Builders of box girders and crane beams weld two long parallel seams along one flange, usually one after the other. They need a dual-torch welding carriage: a small tractor that drives itself between the seams, carries a machine torch over each and weaves both. One welder carries it to the girder, sets the torches and walks beside it.

Nothing may be fixed to the girder as a track. The flange is flat, thick steel and may slope. Hoses drag on the torches, and spatter and grinding dust are everywhere. If power fails, the carriage must stay where it is. It must also stop at an end block standing in its path.

It takes the customer's torches and gives each power source a potential-free trigger contact. An existing guide-arm clamp needs two M5 threads, 17 mm apart, on top at the front.

We are a small maker of welding equipment with machining, sheet-metal, welding and assembly shops. Outside firms supply castings, forgings, mouldings, extrusions, gears, rubber, coatings and electronics.

| Need | Target or limit |
|---|---|
| Volume | 200 a year |
| Seam spacing | 300 to 850 mm |
| Overall width, torches run in | 1,000 mm at most |
| Mass without torches | 20 kg at most |
| Load at each torch, with hose | 2 kg |
| Travel speed | up to 900 mm/min |
| Slope | 10°, held without power |
| Weave | 20 mm wide, centre shifted ±5 mm, up to 1,300 mm/min |
| Torch height setting | 50 mm |
| Torch lean along the seam | ±45° |
| Torch barrel | 16 to 22 mm |
| Hand force to free it from the work | 100 N at most |
| Supply | 220 V AC, 75 W for drives and control |
| Cost | USD 2,000 to make; USD 15,000 tooling in all |

## Design

**What tips it and what drags on it**

At the limits, 20 kg of machine and 4 kg of torches weigh 235 N. A 10° slope takes 41 N of pull. I allow 40 N for hoses.

Tipping is the harder case. At 850 mm spacing each torch hangs far outside any carriage that fits between seams 300 mm apart. With one loaded head right out and the other right in, weight alone does not reliably keep all wheels down. Something must hold the carriage to the flange.

**Holding on without a track**

An electromagnet would use part of the 75 W and let go in a power cut. I take permanent magnets: two 60 × 25 × 10 mm blocks on a steel yoke, 7.5 mm above the work. I estimate 310 N of pull, or 350 N once the tyres settle. Their centre lies about 53 mm inside the left wheels' outer edge, so they add 310 × 0.053 = 16 N m against tipping that way, and more the other way. Whether that is enough with one loaded head right out has still to be worked out.

The yoke hinges under the deck and the carrying handle is its lever. The magnets' centre is 34 mm from the pivot and the grip 254 mm. With a 5.7 N m detent, release takes (350 × 0.034 + 5.7) / 0.254 = 69 N, pulled square to the lever. The detent holds the handle at both ends of its 15° swing. The bottom cover is aluminium, so the field passes through.

**Reaching 850 mm from under a metre**

With torches straight on their saddles, the beam must carry a 60 mm saddle out to 425 mm. Adding 47 mm of end plate and knob gives 2 × (425 + 30 + 47) = 1,004 mm, which is too wide. So each weaver sits 50 mm outboard of its saddle, and a crank puts the torch another 58 mm out. The beam can then be 800 mm long. Turned inwards, the same crank brings the torches together for narrow girders.

**One profile for both slides**

The beam and both columns are sawn from one 62 × 25 mm channel in 6063. Each lip holds a 6 mm steel rod behind a 5.6 mm mouth. A T-shaped saddle runs on the rods with bronze gibs, and M4 pressure screws take up the play. One die serves about a metre of profile per machine, which suits the tooling limit better than a die for each slide.

Tr12 × 2 screws set width and height. Their lead angle is about 3.3°, so the heads stay where they are put. The column is 101 mm long: 36 mm of saddle plus 65 mm of travel.

**A straight weave**

A pendulum is cheaper than a slide. At 100 mm radius, though, a 15 mm excursion lifts the wire by about 1.1 mm and tilts it nearly 9°. I choose a slide on crossed-roller guides, with stops at ±16.5 mm: 10 for half the weave, 5 for the shift and 1.5 spare.

A geared stepper turns a 17-tooth, module 1 pinion on a rack. Its speed is 1,520 / (π × 17) = 28.5 rpm. With the head rolled 61°, about 2.8 kg of moving weight pulls 24 N along the slide. The hose adds perhaps 20 N, and the drive is rated at 85 N.

**Slow drive on all four wheels**

Rolling drag at 5% of (235 + 350) N is 29 N, so the carriage needs about 110 N. If dusty rubber grips at 0.4, one axle with half the load gives 117 N, which leaves hardly any margin. Four driven wheels give 234 N. Seven module 1.5 gears of 22 teeth link the axles; the four idlers are bronze.

A 200 rpm gearmotor drives a 25:1 worm. On 50 mm wheels that is 8 × π × 50 = 1,257 mm/min. An encoder loop holds up to 1,040, so a fifth is in hand. Torque is 0.9 × 25 × 0.4 = 9 N m, or 360 N at the tyres. The worm's 3.4° lead should lock without a brake. Its thread is induction hardened and polished, and the wheel is a bought throated one in bronze.

**Aiming the torch; heat and welding current**

The head yaws 15° each way and rolls. Beyond the weaver, crank, link and clamp each turn and are then locked. The clamp's two vees take the barrel.

Phenolic sleeves with 2 mm walls sit at the head clamp and at the crank, so welding current meets two breaks before it reaches the beam. A 3 mm phenolic pad slows heat into the column. A brass shield covers the right wheels. The left wheels and the beam's channel, which is open towards the torches, have no guard yet; both need one before release.

**Electrics in grinding dust**

Both boxes are closed, without vents. The supply gives its heat to the back wall; how warm the boxes then get must be calculated. It delivers 3.2 A at 24 V, and the drive rail peaks at 2.4 A.

The right weaver's driver has its own box at the rear, where its weight also balances the torches in front. Three 6 mm cables run outside. Weaver plugs have seven contacts and link plugs eight, so a weaver plug cannot enter a link socket. The stop, a latching mushroom 30 mm across, and the front plunger switch are normally closed and drop a self-holding relay. A button that springs back would let the carriage be started again at once; the mushroom must first be turned free. Dry relay contacts trigger the torches.

**Made for 200 a year**

A cast chassis would take a large share of the tooling money and still need its bearing bores milled. I mill it from 6061 plate. Saddles, cranks and weaver parts are milled too. Torch holder and jaw are sawn from extrusions, and boxes and covers are laser-cut and bent. Motors, guides, bearings, seals, knobs and the supply are bought.

**Assembly and service**

1. With the chassis on its back, gears lie in shallow nests until the shafts pick them up.
2. The motor and worm screw into mesh; idlers, axles and wheels follow.
3. Magnet, covers and handle go on, then the boxes.
4. Riser and beam are bolted on. Saddles slide in from the ends, and columns over the saddles.
5. Each weaver is built and preloaded on the bench, then clamped to its bar.

A plug behind the shield is the greasing point, and a front port allows inspection.

**Check against the brief**

| Target | Verdict |
|---|---|
| Spacing 300 to 850 mm | Met: 2 × (95 + 50 − 58) = 174 cranks in; 2 × (370 + 50 + 58) = 956 out |
| Width 1,000 mm | Met: 894 over the beam's knobs; the bumper bar asked for below will be wider, and is held to the limit |
| Mass 20 kg | 18 without the guards, feet and bumper bar still to be made, which together may add 2 at most; to be weighed |
| 2 kg a torch | Yaw friction holds an estimated 57 N at the torch, and the roll clamp must hold nearly 4 N m; both to be tested |
| 900 mm/min | Met: 1,040 |
| 10° slope | Pull met: 110 N needed, 234 N of grip; locking under vibration to be tested |
| Weave | Met: 20 wide, ±5, 1,520 mm/min |
| Height 50 mm | Met: 65 with the right link swung up, about 64 with it hanging 55° down, and 54 with the torch also leaning forward 45°, as the clamp's knob then hangs 10 mm lower. Head brackets bolted 25 mm lower on the columns would leave only 54 − 25 = 29 |
| Lean ±45° | The clamp turns ±90, but a torch leaning back 45° clears the slider only with its link swung forward; to be tested |
| Barrel 16 to 22 mm | Met: the jaw stands 1° open on 16 mm and 29° on 22 |
| Release 100 N | About 69 at the grip; the raised magnets still pull an estimated 75, besides the weight, as it is lifted off; both to be tested |
| 220 V, 75 W | Met for drives and control, which take up to (2.4 + 0.6) × 24 = 72 W at their peak. The supply's own loss, perhaps 10 W, comes on top; if the buyer counts it in the 75, the drives' current limits must be lowered |
| Stop at an end block | Missed for a block under 33.5 mm high, out of line with the front switch or in the way of a head; otherwise the switch cuts the drives, stopping distance to be tested |
| Triggers, guide arm | Met: a relay contact for each torch; two M5 threads 17 apart |
| Cost | Not costed; parts, labour, the tyres' mould and the dies for channel, riser, torch holder and jaw need pricing before release; the shared profile and the plate-milled chassis serve it |

Weak spots, open where a change or a check is named. The feet and the bumper bar named here must be made before release, and the model that follows has neither yet:

- Saddles must be centred before the magnet is released, or the carriage may tip. Each front corner needs a fixed foot, just off the work and inside seams 300 mm apart; its reach has to be worked out with one loaded head right out.
- The right column goes fully down only with its saddle 117 mm or more from the middle. Seams 300 mm apart put it at 150 − 50 + 58 = 158, cranks in.
- The plunger switch meets only a block in line with it, 62.5 mm right of the beam's middle, and higher than 33.5 mm, and does not guard the heads, which reach further forward. A bumper bar ahead of the heads, close over the work and long enough for seams 850 mm apart yet within the 1,000 mm width limit, must work the switch wherever a block meets it.
- There is no mains switch. Pulling the supply plug cuts the mains. The buyer must be asked whether that will do as disconnector; if not, a switch must be added.
- Flank pressure at the rear axle's gear is estimated close to its limit at full torque. It needs a proper sum for the worst sharing between the axles; if that fails, the gears must be hardened or the travel motor's current limit lowered.

design.py (build123d, millimetres) builds the pieces and their assembly, and ends with product, the parts list, where each made piece names the folder of its shop programs. Its other words: bodies: what moves as one, the first standing still; joins: how the copies of a body hold; joints: a tree, each at 0 in the pose drawn; stops: copies that meet at the end of a range; couples: gears, screws, belts and cables; followers: pushed along until they touch; rolls: how it runs on the floor; cables: drawn only; order: each copy with the way it comes from, and how far; show: about six seconds of the product at work; along: threaded on before the wire is fixed; bends: pressed aside as the other moves; carries: the load of its use; yearly: how many are made in a year; spec: the ratings, loads, sizes and flows of such a product; drives: what moves each axis; tools: tool points with their payload. Part 1 of 4:

FILE: design.py
"""Dual-torch welding carriage: a magnetic four-wheel tractor with a crossbeam, two height slides and two linear weavers."""

import math

from build123d import *
from build123d.topology import SkipClean


YEARLY = 200
X, Y, Z = (1, 0, 0), (0, 1, 0), (0, 0, 1)
LEFT, FRONT, DOWN = (-1, 0, 0), (0, -1, 0), (0, 0, -1)
LOW = Align.CENTER, Align.CENTER, Align.MIN

# Metric screws: pitch, clearance hole, ISO 4762 head and key, counterbore
PITCH = {2: 0.4, 3: 0.5, 4: 0.7, 5: 0.8, 6: 1, 8: 1.25, 16: 2}
CLEAR = {2: 2.4, 3: 3.4, 4: 4.5, 5: 5.5, 6: 6.6, 8: 8.5}
HEAD = {2: 3.8, 3: 5.5, 4: 7, 5: 8.5, 6: 10, 8: 13}
HEX_KEY = {2: 1.5, 3: 2.5, 4: 3, 5: 4, 6: 5, 8: 6}
COUNTERBORE = {3: 6, 4: 7.5, 5: 9}
LEAD_IN = 0.4
PLAY, PRESS = 0.04, 0.03  # off a shaft that turns or slides in its hole, and onto one that is pressed in

# Chassis
CHASSIS_X, CHASSIS_Y = (-56, 83), (-76, 188)
CORE_X = -34, 61  # between the wheel wells
MID_X = sum(CORE_X) / 2
BELLY, CEILING, WELL_TOP, DECK = 6.5, 45, 52, 55
SIDE_WALL, END_WALL, POCKET_R = 18, 7, 6.5
ROOM_X = CORE_X[0] + SIDE_WALL, CORE_X[1] - SIDE_WALL
ROOM_Y = CHASSIS_Y[0] + END_WALL, CHASSIS_Y[1] - END_WALL
BAY_Y, BAY_WALL = (-13, 103), 5  # the magnet's bay between the left wheels, walled off from the gears
NOTCH_Y = -3, 119
BOTTOM_T = 2.5
BOTTOM_SCREWS = [(x, y) for x in (CORE_X[0] + SIDE_WALL / 2, CORE_X[1] - 5.5) for y in (-21, 106, 180)] + [(MID_X + 14, CHASSIS_Y[0] + END_WALL / 2)]
GUIDE_ARM_HOLES = [(-7.5, -60), (9.5, -60)]  # M5, for the clamp of a guide arm
PORT_AT, PORT_D, PORT_COVER, PORT_SCREW = (-5.5, CHASSIS_Y[0], 14), 9, (45, 13, 1.5), 17.5
NOSE_AT, NOSE, NOSE_PITCH = (62.5, CHASSIS_Y[0], 38.5), (41, 33, 20), (29, 22)
NOSE_ROOM, SWITCH_M = 9, 12
NOSE_WIRE_X, DECK_WIRE, WIRE_HOLE = 50, (48.5, 74), 7  # the limit switch's lead
WIRE_GROOVE, GROMMET, GROMMET_ROOM = (5, 3), (7, 10, 14), (15, 2.5)  # its groove over the bottom cover and its grommet
GREASE_AT, GREASE_M = (CORE_X[1], 106.5, 40), 6  # behind the shield; a needle nozzle reaches the spur gears and the worm wheel
SHIELD_T, SHIELD_Y, SHIELD_SHELF, SHIELD_KNEE, SHIELD_FLARE, SHIELD_SKIRT = 1.5, (-74, 186), 40, 22, 35, 20
SHIELD_SCREWS = [(20, 49), (96, 49)]  # y, z

# Travel drive: 200 rpm / 25 on 50 mm wheels is 1257 mm/min, so the speed loop holds 1040 with a fifth in hand
WHEEL_D, WHEEL_W, RIM_D, WHEEL_GAP = 50, 19, 38, 2
AXLE_D, AXLE_Z, FRONT_AXLE = 10, WHEEL_D / 2, -41
GEAR_M, GEAR_TEETH, GEAR_W, HUB_D, HUB_L, BACKLASH = 1.5, 22, 10, 20, 8, 0.1
GEAR_STEP, CROSS_RISE = GEAR_M * GEAR_TEETH, 7  # the cross shaft stands 7 degrees over its neighbours, so that the worm wheel clears the bottom
CROSS_STEP, CROSS_Z = GEAR_STEP * math.cos(math.radians(CROSS_RISE)), AXLE_Z + GEAR_STEP * math.sin(math.radians(CROSS_RISE))
IDLER_Y = [FRONT_AXLE + k * GEAR_STEP for k in range(1, 5)]
CROSS_Y, REAR_AXLE = IDLER_Y[-1] + CROSS_STEP, IDLER_Y[-1] + 2 * CROSS_STEP
HALF_CORE = CORE_X[1] - MID_X
SEAL_W, CLIP_T, CLIP_GROOVE, AXLE_GROOVE, WORM_GROOVE = 7, 1, 1.1, 9.6, 14.3  # DIN 3760, DIN 471
AXLE_BEARING, WORM_BEARING, PINION_BEARING = (10, 26, 8), (15, 32, 9), (12, 24, 6)  # 6000, 6002, 6901
AXLE_SHOULDER, WORM_SHOULDER, PINION_SHOULDERS = 21, 29, (19.5, 19)  # the holes behind their outer rings
CLIP_AT = HALF_CORE - SEAL_W - CLIP_T  # along a shaft, from its middle
GEAR_AT = HALF_CORE - SIDE_WALL - 0.2
WHEEL_AT, WHEEL_DISH = HALF_CORE + WHEEL_GAP, 5
AXLE_END = WHEEL_AT + WHEEL_W - WHEEL_DISH
KEY, KEY_SEAT, KEY_WAY, GEAR_KEY, WHEEL_KEY = 3, 1.8, 1.4, 16, 10  # DIN 6885
WORM_M, WORM_TEETH, WORM_D, WORM_L, WORM_ROOT, WORM_SHANK, WORM_BORE = 1.5, 25, 25, 26, 1, 19, 18
WORM_WHEEL_D, WORM_WHEEL_W, WORM_WHEEL_HUB = 42, 14, (25, 10)
WORM_LEAD, WORM_TIP, WORM_CENTRES = math.pi * WORM_M, WORM_D + 2 * WORM_M, (WORM_M * WORM_TEETH + WORM_D) / 2
WORM_CREST = WORM_L - (WORM_TIP - WORM_SHANK)  # between the chamfers that blunt the thread's ends
HUBS_MEET = GEAR_AT - GEAR_W - HUB_L  # on the cross shaft, gear and worm wheel lie hub to hub
MOTOR_X, MOTOR_Y = MID_X + HUBS_MEET - WORM_WHEEL_HUB[1] - WORM_WHEEL_W / 2, CROSS_Y - WORM_CENTRES
FOOT, FOOT_BORE, FOOT_PLAY, FOOT_SCREWS = (24, 14, 8.5), 8, 0.1, (-8, 8)
GALLERY, WORM_WELL, WORM_SEAT, NEST = 10.5, 30, 5, 0.4  # with the chassis on its back, each gear lies in its nest until its pin or shaft picks it up
GEAR_ROOF, CROSS_ROOF, WHEEL_ROOF = (round(z + d / 2 + NEST, 1) for z, d in ((AXLE_Z, GEAR_STEP + 2 * GEAR_M), (CROSS_Z, GEAR_STEP + 2 * GEAR_M), (CROSS_Z, WORM_WHEEL_D)))
IDLER_PIN_L = SIDE_WALL + GALLERY + BAY_WALL
MOUNT_D, MOUNT_H, MOUNT_FLANGE, MOUNT_BORE, MOUNT_PCD, WORM_GRUB = 53, 16, 6, 24, 45, 9
GEARBOX_D, GEARBOX_PILOT, GEARBOX_PCD, TRAVEL_SHAFT, WEAVE_SHAFT = 36, 22, 28, 8, 6  # the face of a 36 mm planetary gearbox
MOTOR_L, ENCODER_AT, MOTOR_SOCKET = 102, -95, 20

# Magnet and handle: two opposed N48SH blocks 7.5 above the work pull 310 N, 350 N as the tyres settle, and 75 N when released
PIVOT_X, PIVOT_Z, PIVOT_D, RELEASE = -36, 24, 8, 15
YOKE_Y, YOKE_REACH, YOKE_STEP, YOKE_PIN_X, YOKE_PIN_D = (4, 68), 62, 2, 19, 6
MAGNET, MAGNET_X, MAGNET_TOP = (25, 60, 10), (20.5, 47.5), -6.5  # from the pivot
BLOCK_T, BLOCK_SCREW, BLOCK_UNDER = 10, 8, 7
BLOCK_Y = YOKE_Y[0] - 0.2 - BLOCK_T / 2, YOKE_Y[1] + 0.2 + BLOCK_T / 2
ARM_Y, ARM_T, ARM_W, ARM_SLANT, ARM_BEND = 50, 8, 20, 35, 130
LEVER_T, LEVER_W, YOKE_PIN_L, YOKE_PIN_END, YOKE_GRUB = 10, 16, 40, 24, 20
SLOT_X = PIVOT_X - LEVER_W / 2 / math.cos(math.radians(RELEASE)) - (DECK - PIVOT_Z) * math.tan(math.radians(RELEASE)), PIVOT_X + LEVER_W / 2
SLOT_R, WIPER_T, WIPER_LAND, WIPER_SLIT = 2.6, 1, 6, 0.4
SLOT_Y = ARM_Y - LEVER_T - SLOT_R, ARM_Y + SLOT_R
# The detent holds 5.7 N m at both ends of the swing; the released magnets and the handle's weight ask 2.5
DETENT_AT, DETENT_EAR, DETENT_HOLE, DETENT_GAP = (30, 50), 25, 8.5, 0.5  # from the pivot
DETENT_X, DETENT_Z, DETENT_T, DETENT_SCREWS = (-29, 12), (60, 92), 3, [(-22, 66), (6, 86)]
PLUNGER_M, PLUNGER_L, PLUNGER_SLOT, BALL_D, BALL_STROKE = 16, 24, (2.5, 3), 10, 3.5
BALL_OUT = DETENT_GAP + (BALL_D - math.sqrt(BALL_D ** 2 - DETENT_HOLE ** 2)) / 2  # while it lies in a hole
ARM_SCREWS = 48, 68  # above the pivot
GRIP_X, GRIP_Z, GRIP_L, GRIP_D = 79, 241, 73, 24

# Control box and rear box
SHEET, PANEL_T, LIP = 1.5, 2, 10.5
BOX_W, BOX_Y, PANEL_Z = 173, (64, 187), 205
REAR_Y, REAR_Z = (197, 269), (107, 232)
PANEL_INSET, CLINCH = 6.2, {3: (4.2, 6.3, 1.5), 4: (5.4, 7.9, 2)}  # self-clinching nuts: hole, body, height
BOX_SCREWS = [(x, y) for x in (CORE_X[0] + SIDE_WALL / 2, CORE_X[1] - SIDE_WALL / 2) for y in (88, 140)]
SPACERS = [(x, z) for x in (-65, 65) for z in (120, 190)]
POTS = [(-30.5, 160), (-64.5, 124), (-30.5, 124), (-64.5, 86), (-30.5, 86), (63, 124)]
SELECTOR, TOGGLES, BUTTONS = (-59.5, 157), [(7, 167), (37.5, 167), (-2, 86)], [(17.5, 130), (40, 96)]  # the stop's mushroom stands clear of the start button
TICK_R, TICK_W, TICK_DEPTH, TICK_STEP = (11, 13), 0.2, 0.3, 30
DISPLAY_AT, DISPLAY = (62, 163), (23, 11, 8)
DISPLAY_BOARD, DISPLAY_HOLES, STANDOFF_D = (27, 40), [(-8, 14), (8, -14)], 4.2
LID_SOCKETS = [(-51, 236, 0), (21.5, 236, 0), (67.5, 236, 90)]  # x, y, turn: link, right weaver, right trigger
WALL_SOCKETS = [(124, 134), (88, 157)]  # y, z: link, left weaver
POWER_AT, FUSE_AT, TRIGGER_AT = (86, 129), (85, 108), (82, 87)
GX = {16: (19, 13.2, 11.5, 7.5, 7.6), 20: (24, 17, 13, 8.5, 7)}  # collar, bore, front, back, circle of the pins
SOCKET_D, INLET_D, SOCKET_PCD, COLLAR, CUP, PLUG_L, BOOT_L = 16, 20, 24, 2.5, 4.5, 34, 46
SOCKET_FRONT = GX[SOCKET_D][2]
EARTH_LEAD, TAG_T = 2, 0.5  # the inlet's earth pin makes first, a tag earths its shell
BACK_SCREWS = [(261, 127), (261, 196)]  # y, z
EARTH_AT, PANEL_EARTH_AT = (-70, 110), (-47.5, 105)
SUPPLY, SUPPLY_Z, SUPPLY_HOLES = (97, 99, 30), 112, [(3, -26), (3, 29)]
BOARD_T, POST = 1.6, 8
MAIN_BOARD, MAIN_PITCH, MAIN_AT = (108, 100), (98, 90), (125, 115)  # y, z
REAR_BOARD, REAR_PITCH, REAR_BOARD_Z = (162, 76), (152, 66), 176.5
REAR_STUDS, SEAM = [(-72, 220), (72, 220)], 0.2
# Board connectors (JST XH): reference, ways, place on the board. Leads that could be swapped differ in their count of ways
MAIN_PLUGS = {"J1": (2, -44, 22), "J2": (2, 44, 22), "J3": (3, 45.25, -24), "J4": (2, -17, -36), "J5": (8, 28, 42), "J6": (9, 1.25, 42), "J7": (10, -26, 42), "J8": (7, 20.75, 30), "J9": (11, -21.75, 30), "J11": (4, 2, 30)}
REAR_PLUGS = {"J1": (8, 45, -24), "J2": (7, -21.25, -24), "J3": (2, -58, -24)}
CONNECTORS = {ways: f"{word}-way connector" for ways, word in {2: "Two", 3: "Three", 4: "Four", 7: "Seven", 8: "Eight", 9: "Nine", 10: "Ten", 11: "Eleven"}.items()}

# Beam, columns and saddles: one channel section, measured from its open face and its middle
BEAM_L, BEAM_Z, BEAM_PITCH = 800, 114, 50
RAIL_W, RAIL_D, CHANNEL_W, CHANNEL_D = 62, 25, 37.4, 20
ROD_D, ROD_IN, ROD_SEAT, ROD_SEAT_AT, ROD_SET = 6, 5, 6.2, 20, 0.3  # the seat's mouth is 5.6 wide, and keeps its rod in
ROD_OUT = ROD_SEAT_AT + (ROD_SEAT - ROD_D) / 2
END_T, CAP_T, CAP_PITCH = 10, 6, (53, 15.5)
SCREW_D, SCREW_LEAD, SCREW_DEPTH, SCREW_ROOT, SCREW_IN, CROSS_SCREW_L = 12, 2, 1.25, 0.6, 11, 298  # Tr12 x 2
JOURNAL_D, BUSH_D, BUSH_FLANGE, KNOB_BORE, KNOB_GRUB, RELIEF_D, RELIEF = 8, 12, 2, 16, 7, 9, (-6, -2)
FLANGE_SEAT, THRUST_T = 16.5, 2.5  # a screw's collar bears on the bush's flange inside the plate, and its knob on a washer outside
RISER_W, RISER_Y, RISER_T, RISER_LEDGE, RISER_TOP = 100, -43, 10, 8, 126
RISER_SCREWS = [(x, y) for x in (-25, 25) for y in (-14, -34)]
RISER_LINES = -5, -18, -25, -38
BEAM_SCREWS = [(x, z) for x in (-25, 25) for z in (-12, 5)]
SADDLE_L, SADDLE_W, SADDLE_GAP, CROSS_TRAVEL, LIFT = 60, 36, 5.5, 275, 65
SADDLE_OUT = (BEAM_L - SADDLE_L) / 2
STOP_X, STOP_Z = SADDLE_OUT - CROSS_TRAVEL - (SADDLE_L + HEAD[4]) / 2, -13
BEAM_GIB, COLUMN_GIB, GIB_W, GIB_T, GIB_R = 56, 34, 9, 4, 3.2
GIB_SEAT, GIB_PLAY, ROD_RELIEF = 14.5, 0.02, 16.5  # greased; each pressure screw is run in to a light drag with the saddle under it
NUT_D, NUT_L, NUT_X = 20, 16, 17
COLUMN_L, COLUMN_Z, HEIGHT_SCREW_L = SADDLE_W + LIFT, 85, 94  # the heads sit high on the columns, so that a hanging link leaves enough travel
COLUMN_PRESSURE_SCREWS = -28, 0, 28

# Heads
HEAD_Z, YAW_Y, YAW = 92, -55, 15
PAD, PAD_PITCH, BRACKET_T = (44, 32, 3), (33, 18), 6
BRACKET_BACK = -SADDLE_GAP - RAIL_D - PAD[2] - YAW_Y  # from the yaw pin
BAR, BAR_L, BAR_EYE, SPIGOT_D = 22, 56, 8.2, 16
FRICTION_WASHER = 14, BAR, 1  # in the lap
SLEEVE_D, SLEEVE_L, COLLAR_T, CLAMP_T, SLIT = 20, 18, 4, 19, 1.5
HEAD_CLAMP, HEAD_PINCH, HEAD_SCREWS = (-27, 15, 24), -20.5, [(-11, 17), (8, 17)]

# Weavers, from the middle of the plate's front face
WEAVER_X, PLATE, SLIDER, SLIDER_GAP, STROKE = 50, (140, 64, 10), (102, 64, 25), 0.5, 16.5  # 1.5 beyond the widest weave at full offset
SLIDER_FACE, SLIDER_BEVEL = SLIDER_GAP + SLIDER[2], 1.2
CAVITY, CAVITY_FLOOR, WAY_SET = (97, 55), 15.3, 0.3
WAY, WAY_Z, RIB_H, RIB_LIP, FIXED_WAY, MOVING_WAY = 6, 21.5, 9, 2, 60, 90  # crossed-roller guides, size 2
WAY_PITCH, WAY_HOLE = 15, 3.5  # the holes of VR2 rails, along them and from the rollers' line
FIXED_WAY_HOLES, MOVING_WAY_SCREWS = ([x + (WAY_PITCH - length) / 2 for x in range(0, length, WAY_PITCH)] for length in (FIXED_WAY, MOVING_WAY))
FIXED_WAY_SCREWS = [(x, s * (WAY_Z - WAY_HOLE)) for x in FIXED_WAY_HOLES for s in (-1, 1)][:-1]  # the pinion's bearing lies behind the last hole
PRELOAD_SCREWS, ACCESS_X, ACCESS_D = (-25, 0, 25), (-28, 0, 28), 4.2
PINION_AT, PINION_HUB, PINION_START, PINION_TEETH, RACK_M = (22, 3.5), 14, 4.5, 17, 1
RACK_L, RACK_TEETH, RACK_BACK, RACK_SCREWS, RACK_SCREW_Z = 50, 16, 8, (-14, 14), -4.5
RACK_AT = PINION_AT[0], PINION_AT[1] - RACK_M * PINION_TEETH / 2
MOTOR_PLATE_T, MOTOR_PLATE_SCREWS = 5, [(39, 25), (8, 25), (0, -13)]
SENSOR_AT, SENSOR_M, STUB_PILOT = (-18, 3), 8, 8
COVER_T, COVER_X, COVER_Y, COVER_LOW, COVER_SCREWS, COVER_SOCKET = 1, (-33, 3, 45), (61, 105), -21, (-22, 33), (-12, 12)
COVER_TAB, COVER_TAB_SCREW = 9, -27.5
BOOT_BEND = 45  # the left plug's boot gives way to its cable, which passes beside the column
STUB_Z, STUB_FLANGE, STUB_BOSS, STUB_SCREW = -9, (40, 6), (23, 20.5), 15.5

# Cranks, links and torch clamps
CRANK_R, CRANK_REACH, CRANK_DROP, CRANK_PINCH = 14, 25, 25, -18.5
LINK_T, LINK_REACH, LINK_DROP, LINK_R, LINK_EYES, ARC_R, ARC = 5, 37, 52, 28, (8.2, 6.2), 20, 90
HOLDER_H, HOLDER_BASE, HOLDER_D, SEAT_X, SEAT_TILT, SEAT_SQUARE, SEAT_NOTCHES = 32, 7.5, 52, 28, -15, 15.5, 13
JAW_PIN, BOLT_PIN, KNUCKLE_R, JAW_TIP, PIN_D = (0, 18), (-4.5, -20), 5.5, 11, 4  # from the seat's middle
BOLT_L, BOLT_PLAIN, BOLT_EYE, EAR_H, BOLT_SLOT = 54, 12, (8, -4, 3.4), 16, 8.4
JAW_BACK, WINDOW = 16, (6, 12)
JAW_END, JAW_TOE, JAW_SLOT, KNOB_FOOT = -28.5, 1.5, 6.6, 13  # the toe keeps the knob on the jaw
LINK_WASHER, HOLDER_WASHER = (8.4, 18, 2), (6.4, 14, 1.5)  # DIN 6796, pressed flat
HOLDER_SLOT_END, JAW_SLOT_END, FORK_END = -12, -12, JAW_PIN[1] - KNUCKLE_R - 1

SADDLE_X, HEAD_YAW, WEAVE_AT, LEFT_CRANK_TURN, LEVER_TURN, KNOB_TURN = (179, -164), (0, -5), (3, 2), 3, (241, 216), (18, 0)


def frame(at, way, x=None):
    """A place whose z points along way."""
    return Location(Plane(at, x_dir=x or (Y if abs(way[0]) == 1 else X), z_dir=way))


def grid(across, along):
    return [(a * across / 2, b * along / 2) for a in (-1, 1) for b in (-1, 1)]


def ring(d, count, start=45):
    return [(d / 2 * math.cos(a), d / 2 * math.sin(a)) for a in (math.radians(start + 360 * k / count) for k in range(count))]


def block(xs, ys, zs, r=0, along=Z, mode=Mode.ADD):
    """A rectangle between these limits, with corners of radius r, extruded along an axis."""
    middle = [sum(s) / 2 for s in (xs, ys, zs)]
    dx, dy, dz = (abs(s[1] - s[0]) for s in (xs, ys, zs))
    w, h, depth = {X: (dy, dz, dx), Y: (dx, dz, dy), Z: (dx, dy, dz)}[along]
    with BuildSketch(Plane(frame(middle, along))) as outline:
        RectangleRounded(w, h, r) if r else Rectangle(w, h)
    extrude(outline.sketch, amount=depth / 2, both=True, mode=mode)


def pocket(xs, ys, zs, r=0, along=Z):
    block(xs, ys, zs, r, along, Mode.SUBTRACT)


def both(size):
    return -size / 2, size / 2


def around(middle, size):
    return middle - size / 2, middle + size / 2


def holes(points, way, d, depth, sink=0):
    """Holes that start at the points and run along way; sink is the depth of a 90 degree lead-in."""
    with Locations(*[frame(p, way) for p in points]):
        Cylinder(d / 2, depth, align=LOW, mode=Mode.SUBTRACT)
        if sink:
            Cone(d / 2 + sink, d / 2, sink, align=LOW, mode=Mode.SUBTRACT)


def tapped(points, way, m, depth):
    """Blind threads, drilled two pitches deeper."""
    holes(points, way, m, depth)
    holes(points, way, m - PITCH[m], depth + 2 * PITCH[m])


def counterbored(points, way, m, depth, head):
    holes(points, way, CLEAR[m], depth)
    holes(points, way, COUNTERBORE[m], head)


def countersunk(points, way, m, depth):
    """For ISO 10642 heads."""
    holes(points, way, CLEAR[m], depth, (2.24 * m - CLEAR[m]) / 2)


def turned(*corners, mode=Mode.ADD):
    """Revolves a profile of (diameter, z) about z."""
    with BuildSketch(Plane.XZ) as profile:
        Polygon(*[(d / 2, z) for d, z in corners], align=None)
    revolve(profile.sketch, Axis.Z, mode=mode)


def prism(corners, plane, length, mode=Mode.ADD):
    with BuildSketch(plane) as outline:
        Polygon(*corners, align=None)
    extrude(outline.sketch, amount=length, dir=plane.z_dir, mode=mode)


def hexagon(flats, z, height, mode=Mode.ADD):
    prism(ring(flats / math.cos(math.pi / 6), 6, 0), Plane.XY.offset(z), height, mode)


def gear_outline(module, teeth):
    """20 degree involute teeth, the first on +x."""
    pitch_r = module * teeth / 2
    base, root, tip = pitch_r * math.cos(math.radians(20)), pitch_r - 1.25 * module, pitch_r + module

    def roll(r):
        angle = math.acos(min(base / r, 1))
        return math.tan(angle) - angle

    def point(r, tooth, side):
        half = (math.pi * module / 2 - BACKLASH) / (2 * pitch_r) + roll(pitch_r) - roll(r)
        angle = 2 * math.pi * tooth / teeth + side * half
        return r * math.cos(angle), r * math.sin(angle)

    with BuildSketch() as outline:
        with BuildLine():
            for k in range(teeth):
                for side in (-1, 1):
                    Line(point(root, k, side), point(base, k, side))
                    ThreePointArc(*[point(r, k, side) for r in (base, (base + tip) / 2, tip)])
                RadiusArc(point(tip, k, -1), point(tip, k, 1), -tip)
                Line(point(root, k, 1), point(root, k + 1, -1))
        make_face()
    return outline.sketch


def folded(corners, t):
    """The section of a sheet whose middle runs through the corners, bent at an inside radius of one thickness."""
    with BuildSketch() as section:
        with BuildLine():
            FilletPolyline(*corners, radius=1.5 * t)
        trace(line_width=t)
    return section.sketch


def groove_turn(d, lead, depth, root, flank):
    """One turn of a right-hand thread's groove, which starts on +x at z = 0."""
    wide = root / 2 + (depth + 0.1) * math.tan(math.radians(flank))
    with BuildPart(mode=Mode.PRIVATE) as turn:
        with BuildLine():
            Helix(lead, lead, d / 2)
        with BuildSketch(Plane.XZ):
            Polygon((d / 2 - depth, -root / 2), (d / 2 + 0.1, -wide), (d / 2 + 0.1, wide), (d / 2 - depth, root / 2), align=None)
        sweep(is_frenet=True)
    return turn.part


# ---------------------------------------------------------------- chassis


def make_chassis():
    shafts = (FRONT_AXLE, AXLE_Z), (CROSS_Y, CROSS_Z), (REAR_AXLE, AXLE_Z)
    gallery, well = ROOM_X[1] - GALLERY, MOTOR_Y - WORM_WELL / 2
    bay_x, bay_y = CHASSIS_X[0] + BAY_WALL, BAY_Y[0] + BAY_WALL
    with BuildPart() as chassis:
        block(CHASSIS_X, CHASSIS_Y, (BELLY, DECK))
        # wheel wells, and the notch between the right wheels
        pocket((CHASSIS_X[0] - 20, CORE_X[0]), (CHASSIS_Y[0] - 20, BAY_Y[0]), (0, WELL_TOP), POCKET_R)
        pocket((CHASSIS_X[0] - 20, CORE_X[0]), (BAY_Y[1], CHASSIS_Y[1] + 20), (0, WELL_TOP), POCKET_R)
        pocket((CORE_X[1], CHASSIS_X[1] + 20), (ROOM_Y[0], CHASSIS_Y[1] + 20), (0, WELL_TOP), POCKET_R)
        pocket((CORE_X[1], CHASSIS_X[1] + 20), NOTCH_Y, (0, DECK), 3.5)
        # two gear rooms, the idlers' gallery between them, the worm's well, and the nests on the cross shaft
        for ys in ((ROOM_Y[0], BAY_Y[0] - BAY_WALL), (BAY_Y[1] - BAY_WALL, ROOM_Y[1])):
            pocket(ROOM_X, ys, (0, GEAR_ROOF), POCKET_R)
        pocket((gallery, ROOM_X[1]), (FRONT_AXLE, CROSS_Y), (0, GEAR_ROOF))
        pocket(around(MOTOR_X, WORM_WELL), (well, REAR_AXLE), (0, GEAR_ROOF), WORM_TIP / 2)
        pocket(ROOM_X, around(CROSS_Y, 40), (0, CROSS_ROOF), POCKET_R)
        pocket(around(MOTOR_X, 2 * WORM_WHEEL_W), around(CROSS_Y, 24), (0, WHEEL_ROOF), POCKET_R)
        # the magnet's bay; the slot's ends stop its lever
        pocket((bay_x, gallery - BAY_WALL), (bay_y, well - BAY_WALL), (0, CEILING), POCKET_R)
        pocket((bay_x, 2 * PIVOT_X - bay_x), (bay_y, BLOCK_Y[1] + 8), (0, CEILING), POCKET_R)
        pocket(SLOT_X, SLOT_Y, (CEILING, DECK), SLOT_R)
        # niche, groove and riser hole of the limit switch's lead
        pocket((MID_X, CORE_X[1] - 2.5), (ROOM_Y[0], ROOM_Y[0] + 13.2), (0, GEAR_ROOF), POCKET_R)
        pocket(around(DECK_WIRE[0], WIRE_GROOVE[0]), (ROOM_Y[0] + POCKET_R, DECK_WIRE[1]), (0, BELLY + WIRE_GROOVE[1]))
        holes([(*DECK_WIRE, DECK)], DOWN, WIRE_HOLE, DECK)
        holes([(*DECK_WIRE, DECK)], DOWN, *GROMMET_ROOM)
        for x, way in zip(CORE_X, (X, LEFT)):
            holes([(x, *at) for at in shafts], way, AXLE_BEARING[1], SEAL_W + CLIP_T + AXLE_BEARING[2], LEAD_IN)
            holes([(x, *at) for at in shafts], way, AXLE_SHOULDER, SIDE_WALL)
        holes([(CORE_X[1], y, AXLE_Z) for y in IDLER_Y], LEFT, AXLE_D, IDLER_PIN_L + 0.5, LEAD_IN)
        holes([(CORE_X[1], y, AXLE_Z) for y in IDLER_Y], LEFT, AXLE_D - 0.2, IDLER_PIN_L + 1.5)
        with Locations(*[frame((CORE_X[1] - IDLER_PIN_L - 1.5, y, AXLE_Z), LEFT) for y in IDLER_Y]):
            Cone(AXLE_D / 2 - 0.1, 0, 1.8, align=LOW, mode=Mode.SUBTRACT)  # the drill's point
        holes([GREASE_AT], LEFT, GREASE_M, SIDE_WALL)
        holes([(MOTOR_X, MOTOR_Y, DECK)], DOWN, WORM_BEARING[1], WORM_SEAT, LEAD_IN)
        holes([(MOTOR_X, MOTOR_Y, DECK)], DOWN, WORM_SHOULDER, DECK - GEAR_ROOF)
        tapped([(MOTOR_X + a, MOTOR_Y + b, DECK) for a, b in ring(MOUNT_PCD, 4)], DOWN, 4, 9)
        holes([(PIVOT_X + a, y, DECK) for a in both(2 * BLOCK_SCREW) for y in BLOCK_Y], DOWN, 4, DECK - CEILING)
        tapped([(x, y, DECK) for x, y in RISER_SCREWS], DOWN, 6, 12)
        tapped([(x, y, DECK) for x, y in BOX_SCREWS], DOWN, 5, 10)
        tapped([(x, y, DECK) for x, y in GUIDE_ARM_HOLES], DOWN, 5, 8)
        tapped([(x, y, BELLY) for x, y in BOTTOM_SCREWS], Z, 3, 7)
        tapped([(CORE_X[1], y, z) for y, z in SHIELD_SCREWS], LEFT, 4, 10)
        # front face: nose block, its lead, and the inspection port
        tapped([(NOSE_AT[0] + a, CHASSIS_Y[0], NOSE_AT[2] + b) for a, b in grid(*NOSE_PITCH)], Y, 4, END_WALL + 1.5)
        holes([(NOSE_WIRE_X, CHASSIS_Y[0], NOSE_AT[2])], Y, WIRE_HOLE, END_WALL + 2)
        holes([PORT_AT], Y, PORT_D, END_WALL)
        tapped([(PORT_AT[0] + a, *PORT_AT[1:]) for a in both(2 * PORT_SCREW)], Y, 3, END_WALL + 1)
    return chassis.part


def bottom_screws():
    """Those of the cover, then those of the worm's foot."""
    return BOTTOM_SCREWS + [(MOTOR_X + x, MOTOR_Y) for x in FOOT_SCREWS]


def make_bottom_cover():
    # aluminium, so that the magnets' field passes
    with BuildPart() as cover:
        block(CORE_X, CHASSIS_Y, (0, BOTTOM_T), 2)
        block((CHASSIS_X[0], MID_X), BAY_Y, (0, BOTTOM_T), 2)
        countersunk([(x, y, 0) for x, y in bottom_screws()], Z, 3, BOTTOM_T)
    return cover.part


def make_port_cover():
    with BuildPart() as cover:
        block(both(PORT_COVER[0]), both(PORT_COVER[1]), (0, PORT_COVER[2]), 3)
        holes([(x, 0, 0) for x in both(2 * PORT_SCREW)], Z, CLEAR[3], PORT_COVER[2])
    return cover.part


def make_nose_block():
    with BuildPart() as nose:
        Box(*NOSE, align=LOW)
        chamfer(nose.edges().filter_by(Axis.Z), 0.8)
        pocket((-17, 8), both(14), (0, NOSE_ROOM), 3.5)  # room for the lead
        holes([(0, 0, NOSE[2])], DOWN, SWITCH_M, NOSE[2])  # M12 x 1, for the limit switch
        counterbored([(a, b, NOSE[2]) for a, b in grid(*NOSE_PITCH)], DOWN, 4, NOSE[2], 7)
    return nose.part


def make_spatter_shield():
    t = SHIELD_T
    x = CHASSIS_X[1] + 0.5 + t / 2
    flare = math.radians(SHIELD_FLARE)
    shelf_y = NOTCH_Y[0] + 4, NOTCH_Y[1] - 4
    with BuildPart() as shield:
        skirt = folded([(x, DECK), (x, SHIELD_KNEE), (x + SHIELD_SKIRT * math.sin(flare), SHIELD_KNEE - SHIELD_SKIRT * math.cos(flare))], t)
        extrude(Plane.XZ.offset(-SHIELD_Y[0]) * skirt, amount=SHIELD_Y[1] - SHIELD_Y[0], dir=Y)
        pocket((x - t, x + t), (shelf_y[0] - 2, shelf_y[1] + 2), (SHIELD_SHELF - 4, DECK))
        shelf = folded([(x, SHIELD_SHELF - 4), (x, SHIELD_SHELF), (CORE_X[1] + t / 2, SHIELD_SHELF), (CORE_X[1] + t / 2, DECK)], t)
        extrude(Plane.XZ.offset(-shelf_y[0]) * shelf, amount=shelf_y[1] - shelf_y[0], dir=Y)
        holes([(CORE_X[1], y, z) for y, z in SHIELD_SCREWS], X, CLEAR[4], t)
    return shield.part


# ---------------------------------------------------------------- travel drive


def keyseat(at, length):
    """DIN 6885 seat on +x of a shaft along z."""
    with BuildSketch(Plane(frame((AXLE_D / 2 - KEY_SEAT, 0, at), X, Z))) as seat:
        SlotOverall(length, KEY)
    extrude(seat.sketch, amount=KEY, mode=Mode.SUBTRACT)


def keyed_bore(z0, z1):
    holes([(0, 0, z0)], Z, AXLE_D, z1 - z0, LEAD_IN)
    holes([(0, 0, z1)], DOWN, AXLE_D, 1, LEAD_IN)
    pocket((0, AXLE_D / 2 + KEY_WAY), both(KEY), (z0, z1))


def clip_groove(d, z, way):
    """DIN 471 groove of diameter d, from z along way."""
    turned((d, z), (d + 4, z), (d + 4, z + way * CLIP_GROOVE), (d, z + way * CLIP_GROOVE), mode=Mode.SUBTRACT)


def make_axle():
    with BuildPart() as axle:
        Cylinder(AXLE_D / 2, 2 * AXLE_END)
        chamfer(axle.edges().filter_by(GeomType.CIRCLE), LEAD_IN)
        for s in (-1, 1):
            clip_groove(AXLE_GROOVE, s * CLIP_AT, s)
            clip_groove(AXLE_GROOVE, s * WHEEL_AT, -s)
            keyseat(s * (WHEEL_AT + AXLE_END) / 2, WHEEL_KEY)
            tapped([(0, 0, s * AXLE_END)], (0, 0, -s), 4, 10)
        keyseat(GEAR_AT - (GEAR_W + HUB_L) / 2, GEAR_KEY)
    return axle.part


def make_cross_shaft():
    with BuildPart() as shaft:
        Cylinder(AXLE_D / 2, 2 * CLIP_AT + 6)
        chamfer(shaft.edges().filter_by(GeomType.CIRCLE), LEAD_IN)
        for s in (-1, 1):
            clip_groove(AXLE_GROOVE, s * CLIP_AT, s)
            keyseat(HUBS_MEET + s * (GEAR_W + HUB_L) / 2, GEAR_KEY)
    return shaft.part


def gear_hub(d=HUB_D, length=HUB_L, face=GEAR_W):
    """Below the teeth: hub, keyed bore and a set screw over the key."""
    end = -GEAR_W - HUB_L
    turned((0, end + length), (d, end + length), (d, end), (0, end))
    keyed_bore(end, end + length + face)
    holes([(d / 2, 0, end + HUB_L / 2)], LEFT, 3, d / 2)


def make_drive_gear():
    with BuildPart() as gear:
        extrude(gear_outline(GEAR_M, GEAR_TEETH), amount=GEAR_W, dir=DOWN)
        gear_hub()
    return gear.part


def make_idler_gear():
    with BuildPart() as gear:
        extrude(gear_outline(GEAR_M, GEAR_TEETH), amount=GEAR_W, dir=DOWN)
        holes([(0, 0, 0)], DOWN, AXLE_D, GEAR_W, LEAD_IN)
    return gear.part


def make_idler_pin():
    """Pressed into the chassis wall as far as its head; its tip lies in the gallery's other wall."""
    seat, journal = AXLE_D + PRESS, AXLE_D - PLAY
    with BuildPart() as pin:
        turned((0, -1.5), (13, -1.5), (13, 0), (seat, 0), (seat, SIDE_WALL - 0.5), (journal, SIDE_WALL), (journal, IDLER_PIN_L - 2), (journal - 2, IDLER_PIN_L), (0, IDLER_PIN_L))
    return pin.part


def make_worm():
    """One start, right hand, hardened and polished; its lead angle of 3.4 degrees holds the carriage on a slope."""
    seat, journal = WORM_BEARING[0], FOOT_BORE - FOOT_PLAY
    toe, shoulder, top = BELLY + 1 - CROSS_Z, DECK - WORM_SEAT - CROSS_Z, DECK + WORM_GRUB + 4 - CROSS_Z
    with BuildPart() as worm:
        Cylinder(WORM_TIP / 2, WORM_L, rotation=(0, 0, 90))
        chamfer(worm.edges().filter_by(GeomType.CIRCLE), (WORM_L - WORM_CREST) / 2)
        turn = groove_turn(WORM_TIP, WORM_LEAD, 2.25 * WORM_M, WORM_ROOT, 20)
        for k in range(-3, 3):
            add(Pos(0, 0, k * WORM_LEAD) * turn, mode=Mode.SUBTRACT)
        turned((0, WORM_L / 2), (WORM_SHANK, WORM_L / 2), (WORM_SHANK, shoulder), (seat, shoulder), (seat, top - LEAD_IN), (seat - 2 * LEAD_IN, top), (0, top))
        turned((0, toe), (journal - 2 * LEAD_IN, toe), (journal, toe + LEAD_IN), (journal, -WORM_L / 2), (0, -WORM_L / 2))
        clip_groove(WORM_GROOVE, shoulder + WORM_BEARING[2], 1)
        holes([(0, 0, top)], DOWN, TRAVEL_SHAFT, WORM_BORE, LEAD_IN)
        holes([(0, 0, top)], DOWN, TRAVEL_SHAFT - 0.2, WORM_BORE + 1)
        holes([(seat / 2, 0, top - 4)], LEFT, 4, seat / 2)
    return worm.part


def make_worm_foot():
    """The worm's lower bearing, which keeps the teeth's side load off the gearbox."""
    with BuildPart() as foot:
        block(both(FOOT[0]), both(FOOT[1]), (0, FOOT[2]), 3)
        holes([(0, 0, FOOT[2])], DOWN, FOOT_BORE, FOOT[2], LEAD_IN)
        holes([(x, 0, 0) for x in FOOT_SCREWS], Z, 3, FOOT[2])
    return foot.part


def make_motor_mount():
    """The worm bearing's outer ring centres it, and it holds that ring down."""
    seat, depth = WORM_BEARING[1] + PLAY, WORM_BEARING[2] - WORM_SEAT
    with BuildPart() as mount:
        turned((MOUNT_BORE, depth), (seat, depth), (seat, LEAD_IN), (seat + 2 * LEAD_IN, 0), (MOUNT_D, 0), (MOUNT_D, MOUNT_FLANGE), (GEARBOX_D + 1, MOUNT_FLANGE), (GEARBOX_D + 1, MOUNT_H),
               (GEARBOX_PILOT + 1, MOUNT_H), (GEARBOX_PILOT, MOUNT_H - 0.5), (GEARBOX_PILOT, MOUNT_H - 5), (MOUNT_BORE, MOUNT_H - 5))
        counterbored([(a, b, 0) for a, b in ring(GEARBOX_PCD, 4)], Z, 3, MOUNT_H, MOUNT_H - 5)
        holes([(a, b, 0) for a, b in ring(MOUNT_PCD, 4)], Z, CLEAR[4], MOUNT_FLANGE)
        holes([(MOUNT_D / 2, 0, WORM_GRUB)], LEFT, 5, MOUNT_D / 2)  # for the worm's set screw
    return mount.part


def make_wheel_hub():
    with BuildPart() as hub:
        Cylinder(RIM_D / 2, WHEEL_W, align=LOW)
        holes([(0, 0, WHEEL_W)], DOWN, RIM_D - 10, WHEEL_DISH, 1)
        keyed_bore(0, WHEEL_W - WHEEL_DISH)
    return hub.part


def make_tyre():
    with BuildPart() as tyre:
        turned((RIM_D, 0), (WHEEL_D - 2, 0), (WHEEL_D, 1), (WHEEL_D, WHEEL_W - 1), (WHEEL_D - 2, WHEEL_W), (RIM_D, WHEEL_W))
    return tyre.part


# ---------------------------------------------------------------- magnet and handle, about the pivot


def make_magnet_yoke():
    with BuildPart() as yoke:
        block((-LEVER_W / 2, YOKE_REACH), YOKE_Y, (MAGNET_TOP - 1.5, YOKE_STEP))
        block((-LEVER_W / 2, MAGNET_X[1]), YOKE_Y, (YOKE_STEP, 7))  # the thick back carries the flux from one magnet to the other
        for x in MAGNET_X:
            pocket((x - MAGNET[0] / 2 - 0.1, x + MAGNET[0] / 2 + 0.1), YOKE_Y, (MAGNET_TOP - 2, MAGNET_TOP))
        pocket((-20, YOKE_PIN_X + 11), (ARM_Y - LEVER_T - 0.2, ARM_Y + 0.2), (-20, 20), 3)
        holes([(0, YOKE_Y[1], 0)], FRONT, PIVOT_D, YOKE_Y[1] - YOKE_Y[0], LEAD_IN)
        holes([(YOKE_PIN_X, YOKE_Y[1], 0)], FRONT, YOKE_PIN_D, YOKE_Y[1] - YOKE_PIN_END, LEAD_IN)
        holes([(0, YOKE_GRUB, 0)], DOWN, 4, LEVER_W)
    return yoke.part


def make_magnet_lever():
    with BuildPart() as lever:
        with BuildSketch() as outline:
            with Locations((0, ARM_SCREWS[1] / 2)):
                SlotCenterToCenter(ARM_SCREWS[1], LEVER_W, rotation=90)
            with Locations((YOKE_PIN_X / 2, 0)):
                SlotCenterToCenter(YOKE_PIN_X, 13)
            fillet(outline.vertices().sort_by_distance((LEVER_W / 2, 6.5, 0))[0], 3)
        extrude(amount=LEVER_T)
        holes([(0, 0, 0)], Z, PIVOT_D, LEVER_T)
        holes([(YOKE_PIN_X, 0, 0)], Z, YOKE_PIN_D, LEVER_T)
        holes([(0, y, 0) for y in ARM_SCREWS], Z, CLEAR[6], LEVER_T)
    return lever.part


def make_pivot_shaft():
    # slides through yoke and lever, where a set screw holds it
    with BuildPart() as shaft:
        Cylinder((PIVOT_D - PLAY) / 2, BLOCK_Y[1] - BLOCK_Y[0] + BLOCK_T)
        chamfer(shaft.edges().filter_by(GeomType.CIRCLE), LEAD_IN)
    return shaft.part


def make_pivot_block():
    with BuildPart() as pivot:
        block(both(24), both(BLOCK_T), (-BLOCK_UNDER, CEILING - PIVOT_Z))
        holes([(0, -BLOCK_T / 2, 0)], Y, PIVOT_D, BLOCK_T, LEAD_IN)
        holes([(x, 0, -BLOCK_UNDER) for x in both(2 * BLOCK_SCREW)], Z, CLEAR[4], CEILING)
    return pivot.part


def make_slot_wiper():
    # closes the slot round the lever, which parts its two flaps
    with BuildPart() as wiper:
        block((CHASSIS_X[0], SLOT_X[1] + WIPER_LAND), (RAIL_D + RISER_T + 0.2, SLOT_Y[1] + WIPER_LAND), (0, WIPER_T), 2)
        pocket(around(PIVOT_X, LEVER_W), (ARM_Y - LEVER_T, ARM_Y), (0, WIPER_T))
        pocket((SLOT_X[0], PIVOT_X), around(ARM_Y - LEVER_T / 2, WIPER_SLIT), (0, WIPER_T))
        for x in (SLOT_X[0], PIVOT_X - (LEVER_W + WIPER_SLIT) / 2):
            pocket(around(x, WIPER_SLIT), SLOT_Y, (0, WIPER_T))
    return wiper.part


def detent_holes():
    """Where the ball lies with the magnet on, and off."""
    return [tuple((Pos(PIVOT_X, PIVOT_Z) * Rot(0, 0, turn) * Pos(*DETENT_AT)).position) for turn in (0, RELEASE)]


def make_detent_plate():
    # on the riser's back
    with BuildPart() as plate:
        block(DETENT_X, DETENT_Z, (0, DETENT_T), 4)
        holes(detent_holes(), Z, DETENT_HOLE, DETENT_T)
        holes([(*at, 0) for at in DETENT_SCREWS], Z, CLEAR[4], DETENT_T)
    return plate.part


def make_handle_arm():
    knee = GRIP_Z - GRIP_X / math.tan(math.radians(ARM_SLANT))
    with BuildPart() as arm:
        with BuildSketch():
            with BuildLine():
                FilletPolyline((0, ARM_SCREWS[0]), (0, knee), (GRIP_X, GRIP_Z), radius=ARM_BEND)
                offset(amount=ARM_W / 2)
            make_face()
            with Locations((DETENT_AT[0] / 2 + (DETENT_EAR - ARM_W) / 2, DETENT_AT[1])):  # the plunger's ear
                SlotOverall(DETENT_AT[0] + ARM_W, DETENT_EAR)
        extrude(amount=ARM_T, dir=Z)
        holes([(0, y, 0) for y in ARM_SCREWS], Z, 6, ARM_T)
        holes([(*DETENT_AT, 0)], Z, PLUNGER_M, ARM_T)
        holes([(GRIP_X, GRIP_Z, 0)], Z, CLEAR[8], ARM_T)
    return arm.part


def make_grip():
    with BuildPart() as grip:
        with BuildSketch(Plane.XZ):
            with BuildLine():
                ThreePointArc((ARM_W / 2, 0), (GRIP_D / 2, 0.55 * GRIP_L), (GRIP_D / 2 - 1.3, GRIP_L))
                Polyline((GRIP_D / 2 - 1.3, GRIP_L), (CLEAR[8] / 2, GRIP_L), (CLEAR[8] / 2, 0), (ARM_W / 2, 0))
            make_face()
        revolve(axis=Axis.Z)
    return grip.part


# ---------------------------------------------------------------- control box and rear box


def panel_screws(ys):
    return [(x, y) for x in both(BOX_W - 2 * PANEL_INSET) for y in (ys[0] + PANEL_INSET, ys[1] - PANEL_INSET)]


def trough(ys, bottom, top):
    """Floor, both side walls and their lips."""
    x, low, high = (BOX_W - SHEET) / 2, bottom + SHEET / 2, top - SHEET / 2
    section = folded([(LIP - BOX_W / 2, high), (-x, high), (-x, low), (x, low), (x, high), (BOX_W / 2 - LIP, high)], SHEET)
    extrude(Plane.XZ.offset(-ys[0]) * section, amount=ys[1] - ys[0], dir=Y)


def socket_seat(place, t):
    """The hole of a GX16 socket with a round flange, and those of its three screws."""
    with Locations(place * Pos(0, 0, -t)):
        Cylinder(SOCKET_D / 2 + 0.1, t, align=LOW, mode=Mode.SUBTRACT)
        with Locations(*ring(SOCKET_PCD, 3, 90)):
            Cylinder(CLEAR[3] / 2, t, align=LOW, mode=Mode.SUBTRACT)


def on_wall(y, z):
    return frame((-BOX_W / 2, y, z), LEFT, FRONT)

def make_box_shell():
    top = PANEL_Z - PANEL_T
    with BuildPart() as shell:
        trough((BOX_Y[0] + SHEET, BOX_Y[1] - SHEET), DECK, top)
        holes([(BOX_W / 2, MAIN_AT[0] + a, MAIN_AT[1] + b) for a, b in grid(*MAIN_PITCH)], LEFT, CLEAR[3], SHEET)
        pocket(around(MOTOR_X, MOUNT_D + 2), (MOTOR_Y - MOUNT_D, MOTOR_Y + MOUNT_D / 2 + 1), (DECK, DECK + SHEET), MOUNT_D / 2)
        holes([(*DECK_WIRE, DECK)], Z, GROMMET[1], SHEET)
        holes([(x, y, DECK) for x, y in BOX_SCREWS], Z, CLEAR[5], SHEET)
        holes([(*EARTH_AT, DECK)], Z, CLEAR[4], SHEET)
        holes([(x, y, top) for x, y in panel_screws(BOX_Y)], DOWN, CLINCH[3][0], SHEET)
        for at in WALL_SOCKETS:
            socket_seat(on_wall(*at), SHEET)
        for at, d in ((POWER_AT, INLET_D), (TRIGGER_AT, SOCKET_D), (FUSE_AT, 12)):
            holes([(-BOX_W / 2, *at)], X, d + 0.2, SHEET)
    return shell.part


def make_box_front():
    with BuildPart() as wall:
        block(both(BOX_W), (0, SHEET), (DECK, PANEL_Z - PANEL_T), 2 * SHEET, Y)
    return wall.part


def make_box_back():
    """Closed against grinding dust; the supply gives its heat to this wall."""
    with BuildPart() as wall:
        add(make_box_front())
        holes([(x, 0, z) for x, z in SPACERS], Y, CLINCH[4][0], SHEET)
        holes([(x, 0, SUPPLY_Z + z) for x, z in SUPPLY_HOLES], Y, CLEAR[3], SHEET)
    return wall.part


def dial_ticks():
    """Each tick lies along its place's x: eleven round a potentiometer, and the selector's five."""
    dials = [(at, range(-60, 241, TICK_STEP)) for at in POTS] + [(SELECTOR, range(120, 241, TICK_STEP))]
    return [Pos(x, y, PANEL_T) * Rot(0, 0, turn) for (x, y), turns in dials for turn in turns]


def make_panel():
    with BuildPart() as panel:
        block(both(BOX_W), BOX_Y, (0, PANEL_T), 2)
        for points, d in ((POTS, 7.2), ([SELECTOR], 9.2), (TOGGLES + BUTTONS[1:], 12.2), (BUTTONS[:1], SOCKET_D + 0.2), (panel_screws(BOX_Y), CLEAR[3])):
            holes([(x, y, 0) for x, y in points], Z, d, PANEL_T)
        with Locations(DISPLAY_AT):
            Box(DISPLAY[0] + 0.6, DISPLAY[1] + 0.6, PANEL_T, align=LOW, mode=Mode.SUBTRACT)
        holes([(DISPLAY_AT[0] + a, DISPLAY_AT[1] + b, 0) for a, b in DISPLAY_HOLES], Z, STANDOFF_D, PANEL_T)  # flush standoffs
        holes([(*PANEL_EARTH_AT, 0)], Z, 4, PANEL_T)  # flush earth stud
        with Locations(*[tick * Pos(sum(TICK_R) / 2, 0) for tick in dial_ticks()]):
            Box(TICK_R[1] - TICK_R[0], TICK_W, 2 * TICK_DEPTH, mode=Mode.SUBTRACT)
    return panel.part


def make_rear_shell():
    top = REAR_Z[1] - PANEL_T
    with BuildPart() as shell:
        trough((REAR_Y[0] + SHEET, REAR_Y[1]), REAR_Z[0], top)
        holes([(x, y, top) for x, y in panel_screws(REAR_Y)], DOWN, CLINCH[3][0], SHEET)
        pocket((0, BOX_W / 2 - LIP + 2), [LID_SOCKETS[2][1] + y for y in both(30)], (top - SHEET, top))  # clears the trigger socket's nuts
        holes([(-BOX_W / 2, y, z) for y, z in BACK_SCREWS], X, CLEAR[3], BOX_W)
    return shell.part


def make_rear_front():
    with BuildPart() as wall:
        block(both(BOX_W), (0, SHEET), (REAR_Z[0], REAR_Z[1] - PANEL_T), 2 * SHEET, Y)
        holes([(x, 0, z) for x, z in SPACERS], Y, CLEAR[4], SHEET)
        holes([(x, 0, REAR_BOARD_Z + z) for x, z in grid(*REAR_PITCH)], Y, CLEAR[3], SHEET)
        holes([(x, 0, z) for x, z in REAR_STUDS], Y, 3, SHEET)
    return wall.part


def make_rear_cover():
    """Its flanges lie inside the rear box's side walls, and its web reaches floor, lips and lid."""
    x, y = BOX_W / 2 - 1.5 * SHEET, REAR_Y[1] - SHEET / 2
    low, high = REAR_Z[0] + 2 * SHEET, REAR_Z[1] - PANEL_T - 2 * SHEET
    with BuildPart() as cover:
        extrude(Plane.XY.offset(low) * folded([(-x, y - 14), (-x, y), (x, y), (x, y - 14)], SHEET), amount=high - low, dir=Z)
        block(both(BOX_W - 7 * SHEET), around(y, SHEET), (low - SHEET + SEAM, high + SHEET - SEAM))
        block(both(BOX_W - 2 * (LIP + SEAM)), around(y, SHEET), (high, REAR_Z[1] - PANEL_T - SEAM))
        holes([(-BOX_W / 2, a, z) for a, z in BACK_SCREWS], X, CLINCH[3][0], BOX_W)
    return cover.part


def make_rear_lid():
    with BuildPart() as lid:
        block(both(BOX_W), REAR_Y, (0, PANEL_T), 2)
        holes([(x, y, 0) for x, y in panel_screws(REAR_Y)], Z, CLEAR[3], PANEL_T)
        for x, y, turn in LID_SOCKETS:
            socket_seat(Pos(x, y, PANEL_T) * Rot(0, 0, turn), PANEL_T)
    return lid.part


def bare_board(size, screws):
    with BuildPart() as board:
        Box(*size, BOARD_T, align=LOW)
        holes([(x, y, 0) for x, y in screws], Z, 3.2, BOARD_T)
    return board.part


def make_main_board():
    return bare_board(MAIN_BOARD, grid(*MAIN_PITCH))


def make_rear_board():
    return bare_board(REAR_BOARD, grid(*REAR_PITCH))


def make_display_board():
    return bare_board(DISPLAY_BOARD, DISPLAY_HOLES)


# ---------------------------------------------------------------- beam and slides


def make_riser():
    foot, ledge, back = DECK + RISER_T, BEAM_Z - RAIL_W / 2, RAIL_D + RISER_T
    with BuildPart() as riser:
        prism([(RISER_Y, DECK), (back, DECK), (back, RISER_TOP), (RAIL_D, RISER_TOP), (RAIL_D, ledge), (RISER_LEDGE, ledge), (RISER_LEDGE, foot), (RISER_Y, foot)], Plane.YZ.offset(-RISER_W / 2), RISER_W)
        pocket(both(RISER_W), (RISER_LEDGE + 7, back - 7), (DECK + 7, ledge - 7), 3, X)  # evens the profile's walls
        for y in RISER_LINES:
            prism([(y - 0.5, foot), (y, foot - 0.5), (y + 0.5, foot)], Plane.YZ.offset(-RISER_W / 2), RISER_W)
        holes([(x, y, DECK) for x, y in RISER_SCREWS], Z, CLEAR[6], RISER_T)
        holes([(x, RAIL_D, BEAM_Z + z) for x, z in BEAM_SCREWS], Y, 6, RISER_T)
        holes([(x, RAIL_D, z) for x, z in DETENT_SCREWS], Y, 4, RISER_T)
    return riser.part


def channel_section():
    """x across, y from the open face to the back; each lip holds a guide rod, and pressure screws set the one in the oblong seat."""
    with BuildSketch() as section:
        Rectangle(RAIL_W, RAIL_D, align=(Align.CENTER, Align.MIN))
        chamfer(section.vertices().group_by(Axis.Y)[-1], 2)
        chamfer(section.vertices().group_by(Axis.Y)[0], 0.8)
        RectangleRounded(CHANNEL_W, 2 * CHANNEL_D, 0.4, mode=Mode.SUBTRACT)
        with Locations((ROD_SEAT_AT, ROD_IN)):
            Circle(ROD_SEAT / 2, mode=Mode.SUBTRACT)
        with Locations((-ROD_SEAT_AT - ROD_SET / 2, ROD_IN)):
            SlotCenterToCenter(ROD_SET, ROD_SEAT, mode=Mode.SUBTRACT)
    return section.sketch


def cap_screws():
    return [(x, RAIL_D / 2 + y) for x, y in grid(*CAP_PITCH)]


def make_beam():
    with BuildPart() as beam:
        extrude(frame((-BEAM_L / 2, 0, 0), X, DOWN) * channel_section(), amount=BEAM_L)
        for s in (-1, 1):
            tapped([(s * BEAM_L / 2, y, z) for z, y in cap_screws()], (-s, 0, 0), 4, 12)
        holes([(x, ROD_IN, RAIL_W / 2) for x in pressure_screws()], DOWN, 4, RAIL_W / 2 - ROD_OUT)
        holes([(x, CHANNEL_D, z) for x, z in BEAM_SCREWS], Y, CLEAR[6], RAIL_D)
        holes([(x, CHANNEL_D, STOP_Z) for x in both(2 * STOP_X)], Y, 4, RAIL_D)
    return beam.part


def pressure_screws():
    return range((BEAM_PITCH - BEAM_L) // 2, BEAM_L // 2, BEAM_PITCH)


def make_column():
    with BuildPart() as column:
        extrude(channel_section(), amount=COLUMN_L / 2, both=True)
        for s in (-1, 1):
            tapped([(x, y, s * COLUMN_L / 2) for x, y in cap_screws()], (0, 0, -s), 4, 12)
        holes([(x, CHANNEL_D, HEAD_Z - COLUMN_Z + z) for x, z in grid(*PAD_PITCH)], Y, 4, RAIL_D)
        holes([(-RAIL_W / 2, ROD_IN, z) for z in COLUMN_PRESSURE_SCREWS], X, 4, RAIL_W / 2 - ROD_OUT)
    return column.part


def guide_rod(length):
    with BuildPart() as rod:
        Cylinder(ROD_D / 2, length - 0.4)
    return rod.part


def make_beam_rod():
    return guide_rod(BEAM_L)


def make_column_rod():
    return guide_rod(COLUMN_L)


def channel_end(t):
    with BuildPart() as end:
        block(both(RAIL_W), (0, RAIL_D), (0, t))
        chamfer(end.edges().filter_by(Axis.Z), 2)
        holes([(0, SCREW_IN, 0)], Z, FLANGE_SEAT, BUSH_FLANGE)  # for a flanged bush 8 x 12
        holes([(0, SCREW_IN, BUSH_FLANGE)], Z, BUSH_D, t, LEAD_IN)
        counterbored([(x, y, t) for x, y in cap_screws()], DOWN, 4, t, 4)
    return end.part


def make_end_plate():
    return channel_end(END_T)


def make_column_cap():
    return channel_end(CAP_T)


def lead_screw(length, plate):
    """Tr12 x 2 below z = 0; above it the journal, with a flat whose upper end backs the knob's set screw."""
    journal, grub, top = JOURNAL_D - PLAY, plate + THRUST_T + KNOB_GRUB, plate + THRUST_T + KNOB_BORE - 1
    with BuildPart(mode=Mode.PRIVATE) as one_lead:
        Cylinder(SCREW_D / 2, SCREW_LEAD, rotation=(0, 0, 90), align=LOW)
        turn = groove_turn(SCREW_D, SCREW_LEAD, SCREW_DEPTH, SCREW_ROOT, 15)
        for k in (-1, 0, 1):
            add(Pos(0, 0, k * SCREW_LEAD) * turn, mode=Mode.SUBTRACT)
    leads = [Pos(0, 0, z) * one_lead.part.solid() for z in range(-length, RELIEF[0], SCREW_LEAD)]
    with BuildPart() as screw:
        turned((0, RELIEF[0]), *[(RELIEF_D, z) for z in RELIEF], (SCREW_D - 0.4, RELIEF[1]), (SCREW_D - 0.4, 0), (journal, 0), (journal, top - LEAD_IN), (journal - 2 * LEAD_IN, top), (0, top))
        pocket((JOURNAL_D / 2 - 1, JOURNAL_D), both(JOURNAL_D), (grub - 5, grub + 2.1))
        add(leads.pop())
    with SkipClean():
        return screw.part.fuse(*leads, glue=True)


def make_cross_screw():
    return lead_screw(CROSS_SCREW_L, END_T)


def make_height_screw():
    return lead_screw(HEIGHT_SCREW_L, CAP_T)


def make_saddle():
    # Its rear half runs in the beam and its front half in the column
    back, front = CHANNEL_D - 1, 1 - SADDLE_GAP - CHANNEL_D
    with BuildPart() as saddle:
        block(both(SADDLE_L), (1 - SADDLE_GAP, back), both(SADDLE_W))
        block(both(SADDLE_W), (front, 0), both(SADDLE_W))
        holes([(SADDLE_L / 2, SCREW_IN, 0)], LEFT, SCREW_D + 1, SADDLE_L)
        holes([(0, -SADDLE_GAP - SCREW_IN, SADDLE_W / 2)], DOWN, SCREW_D + 1, SADDLE_W)
        holes([(NUT_X, back, 0)], FRONT, NUT_D, NUT_L, LEAD_IN)
        holes([(0, front, 0)], Y, NUT_D, NUT_L, LEAD_IN)
        with Locations(*[place * Pos(0, 0, ROD_RELIEF - GIB_SEAT) for place in gib_places()]):
            Box(SADDLE_L, ROD_D, 5, align=LOW, mode=Mode.SUBTRACT)  # clears the rod
        for length, places in ((BEAM_GIB, gib_places()[:2]), (COLUMN_GIB, gib_places()[2:])):
            with BuildSketch(*[Plane(place) for place in places]):
                RectangleRounded(length, GIB_W, GIB_R)
            extrude(amount=GIB_T, mode=Mode.SUBTRACT)
    return saddle.part


def gib_places():
    return [frame((0, ROD_IN, s * GIB_SEAT), (0, 0, s)) for s in (1, -1)] + [frame((s * GIB_SEAT, -SADDLE_GAP - ROD_IN, 0), (s, 0, 0), Z) for s in (1, -1)]


def gib_strip(length):
    # snug in its pocket, where the rod keeps it
    with BuildPart() as gib:
        block(both(length + 0.02), both(GIB_W + 0.02), (0, GIB_T), GIB_R + 0.01)
        holes([(-length, 0, ROD_OUT - GIB_SEAT - GIB_PLAY)], X, ROD_D, 2 * length)
    return gib.part


def make_gib():
    return gib_strip(BEAM_GIB)


def make_column_gib():
    return gib_strip(COLUMN_GIB)
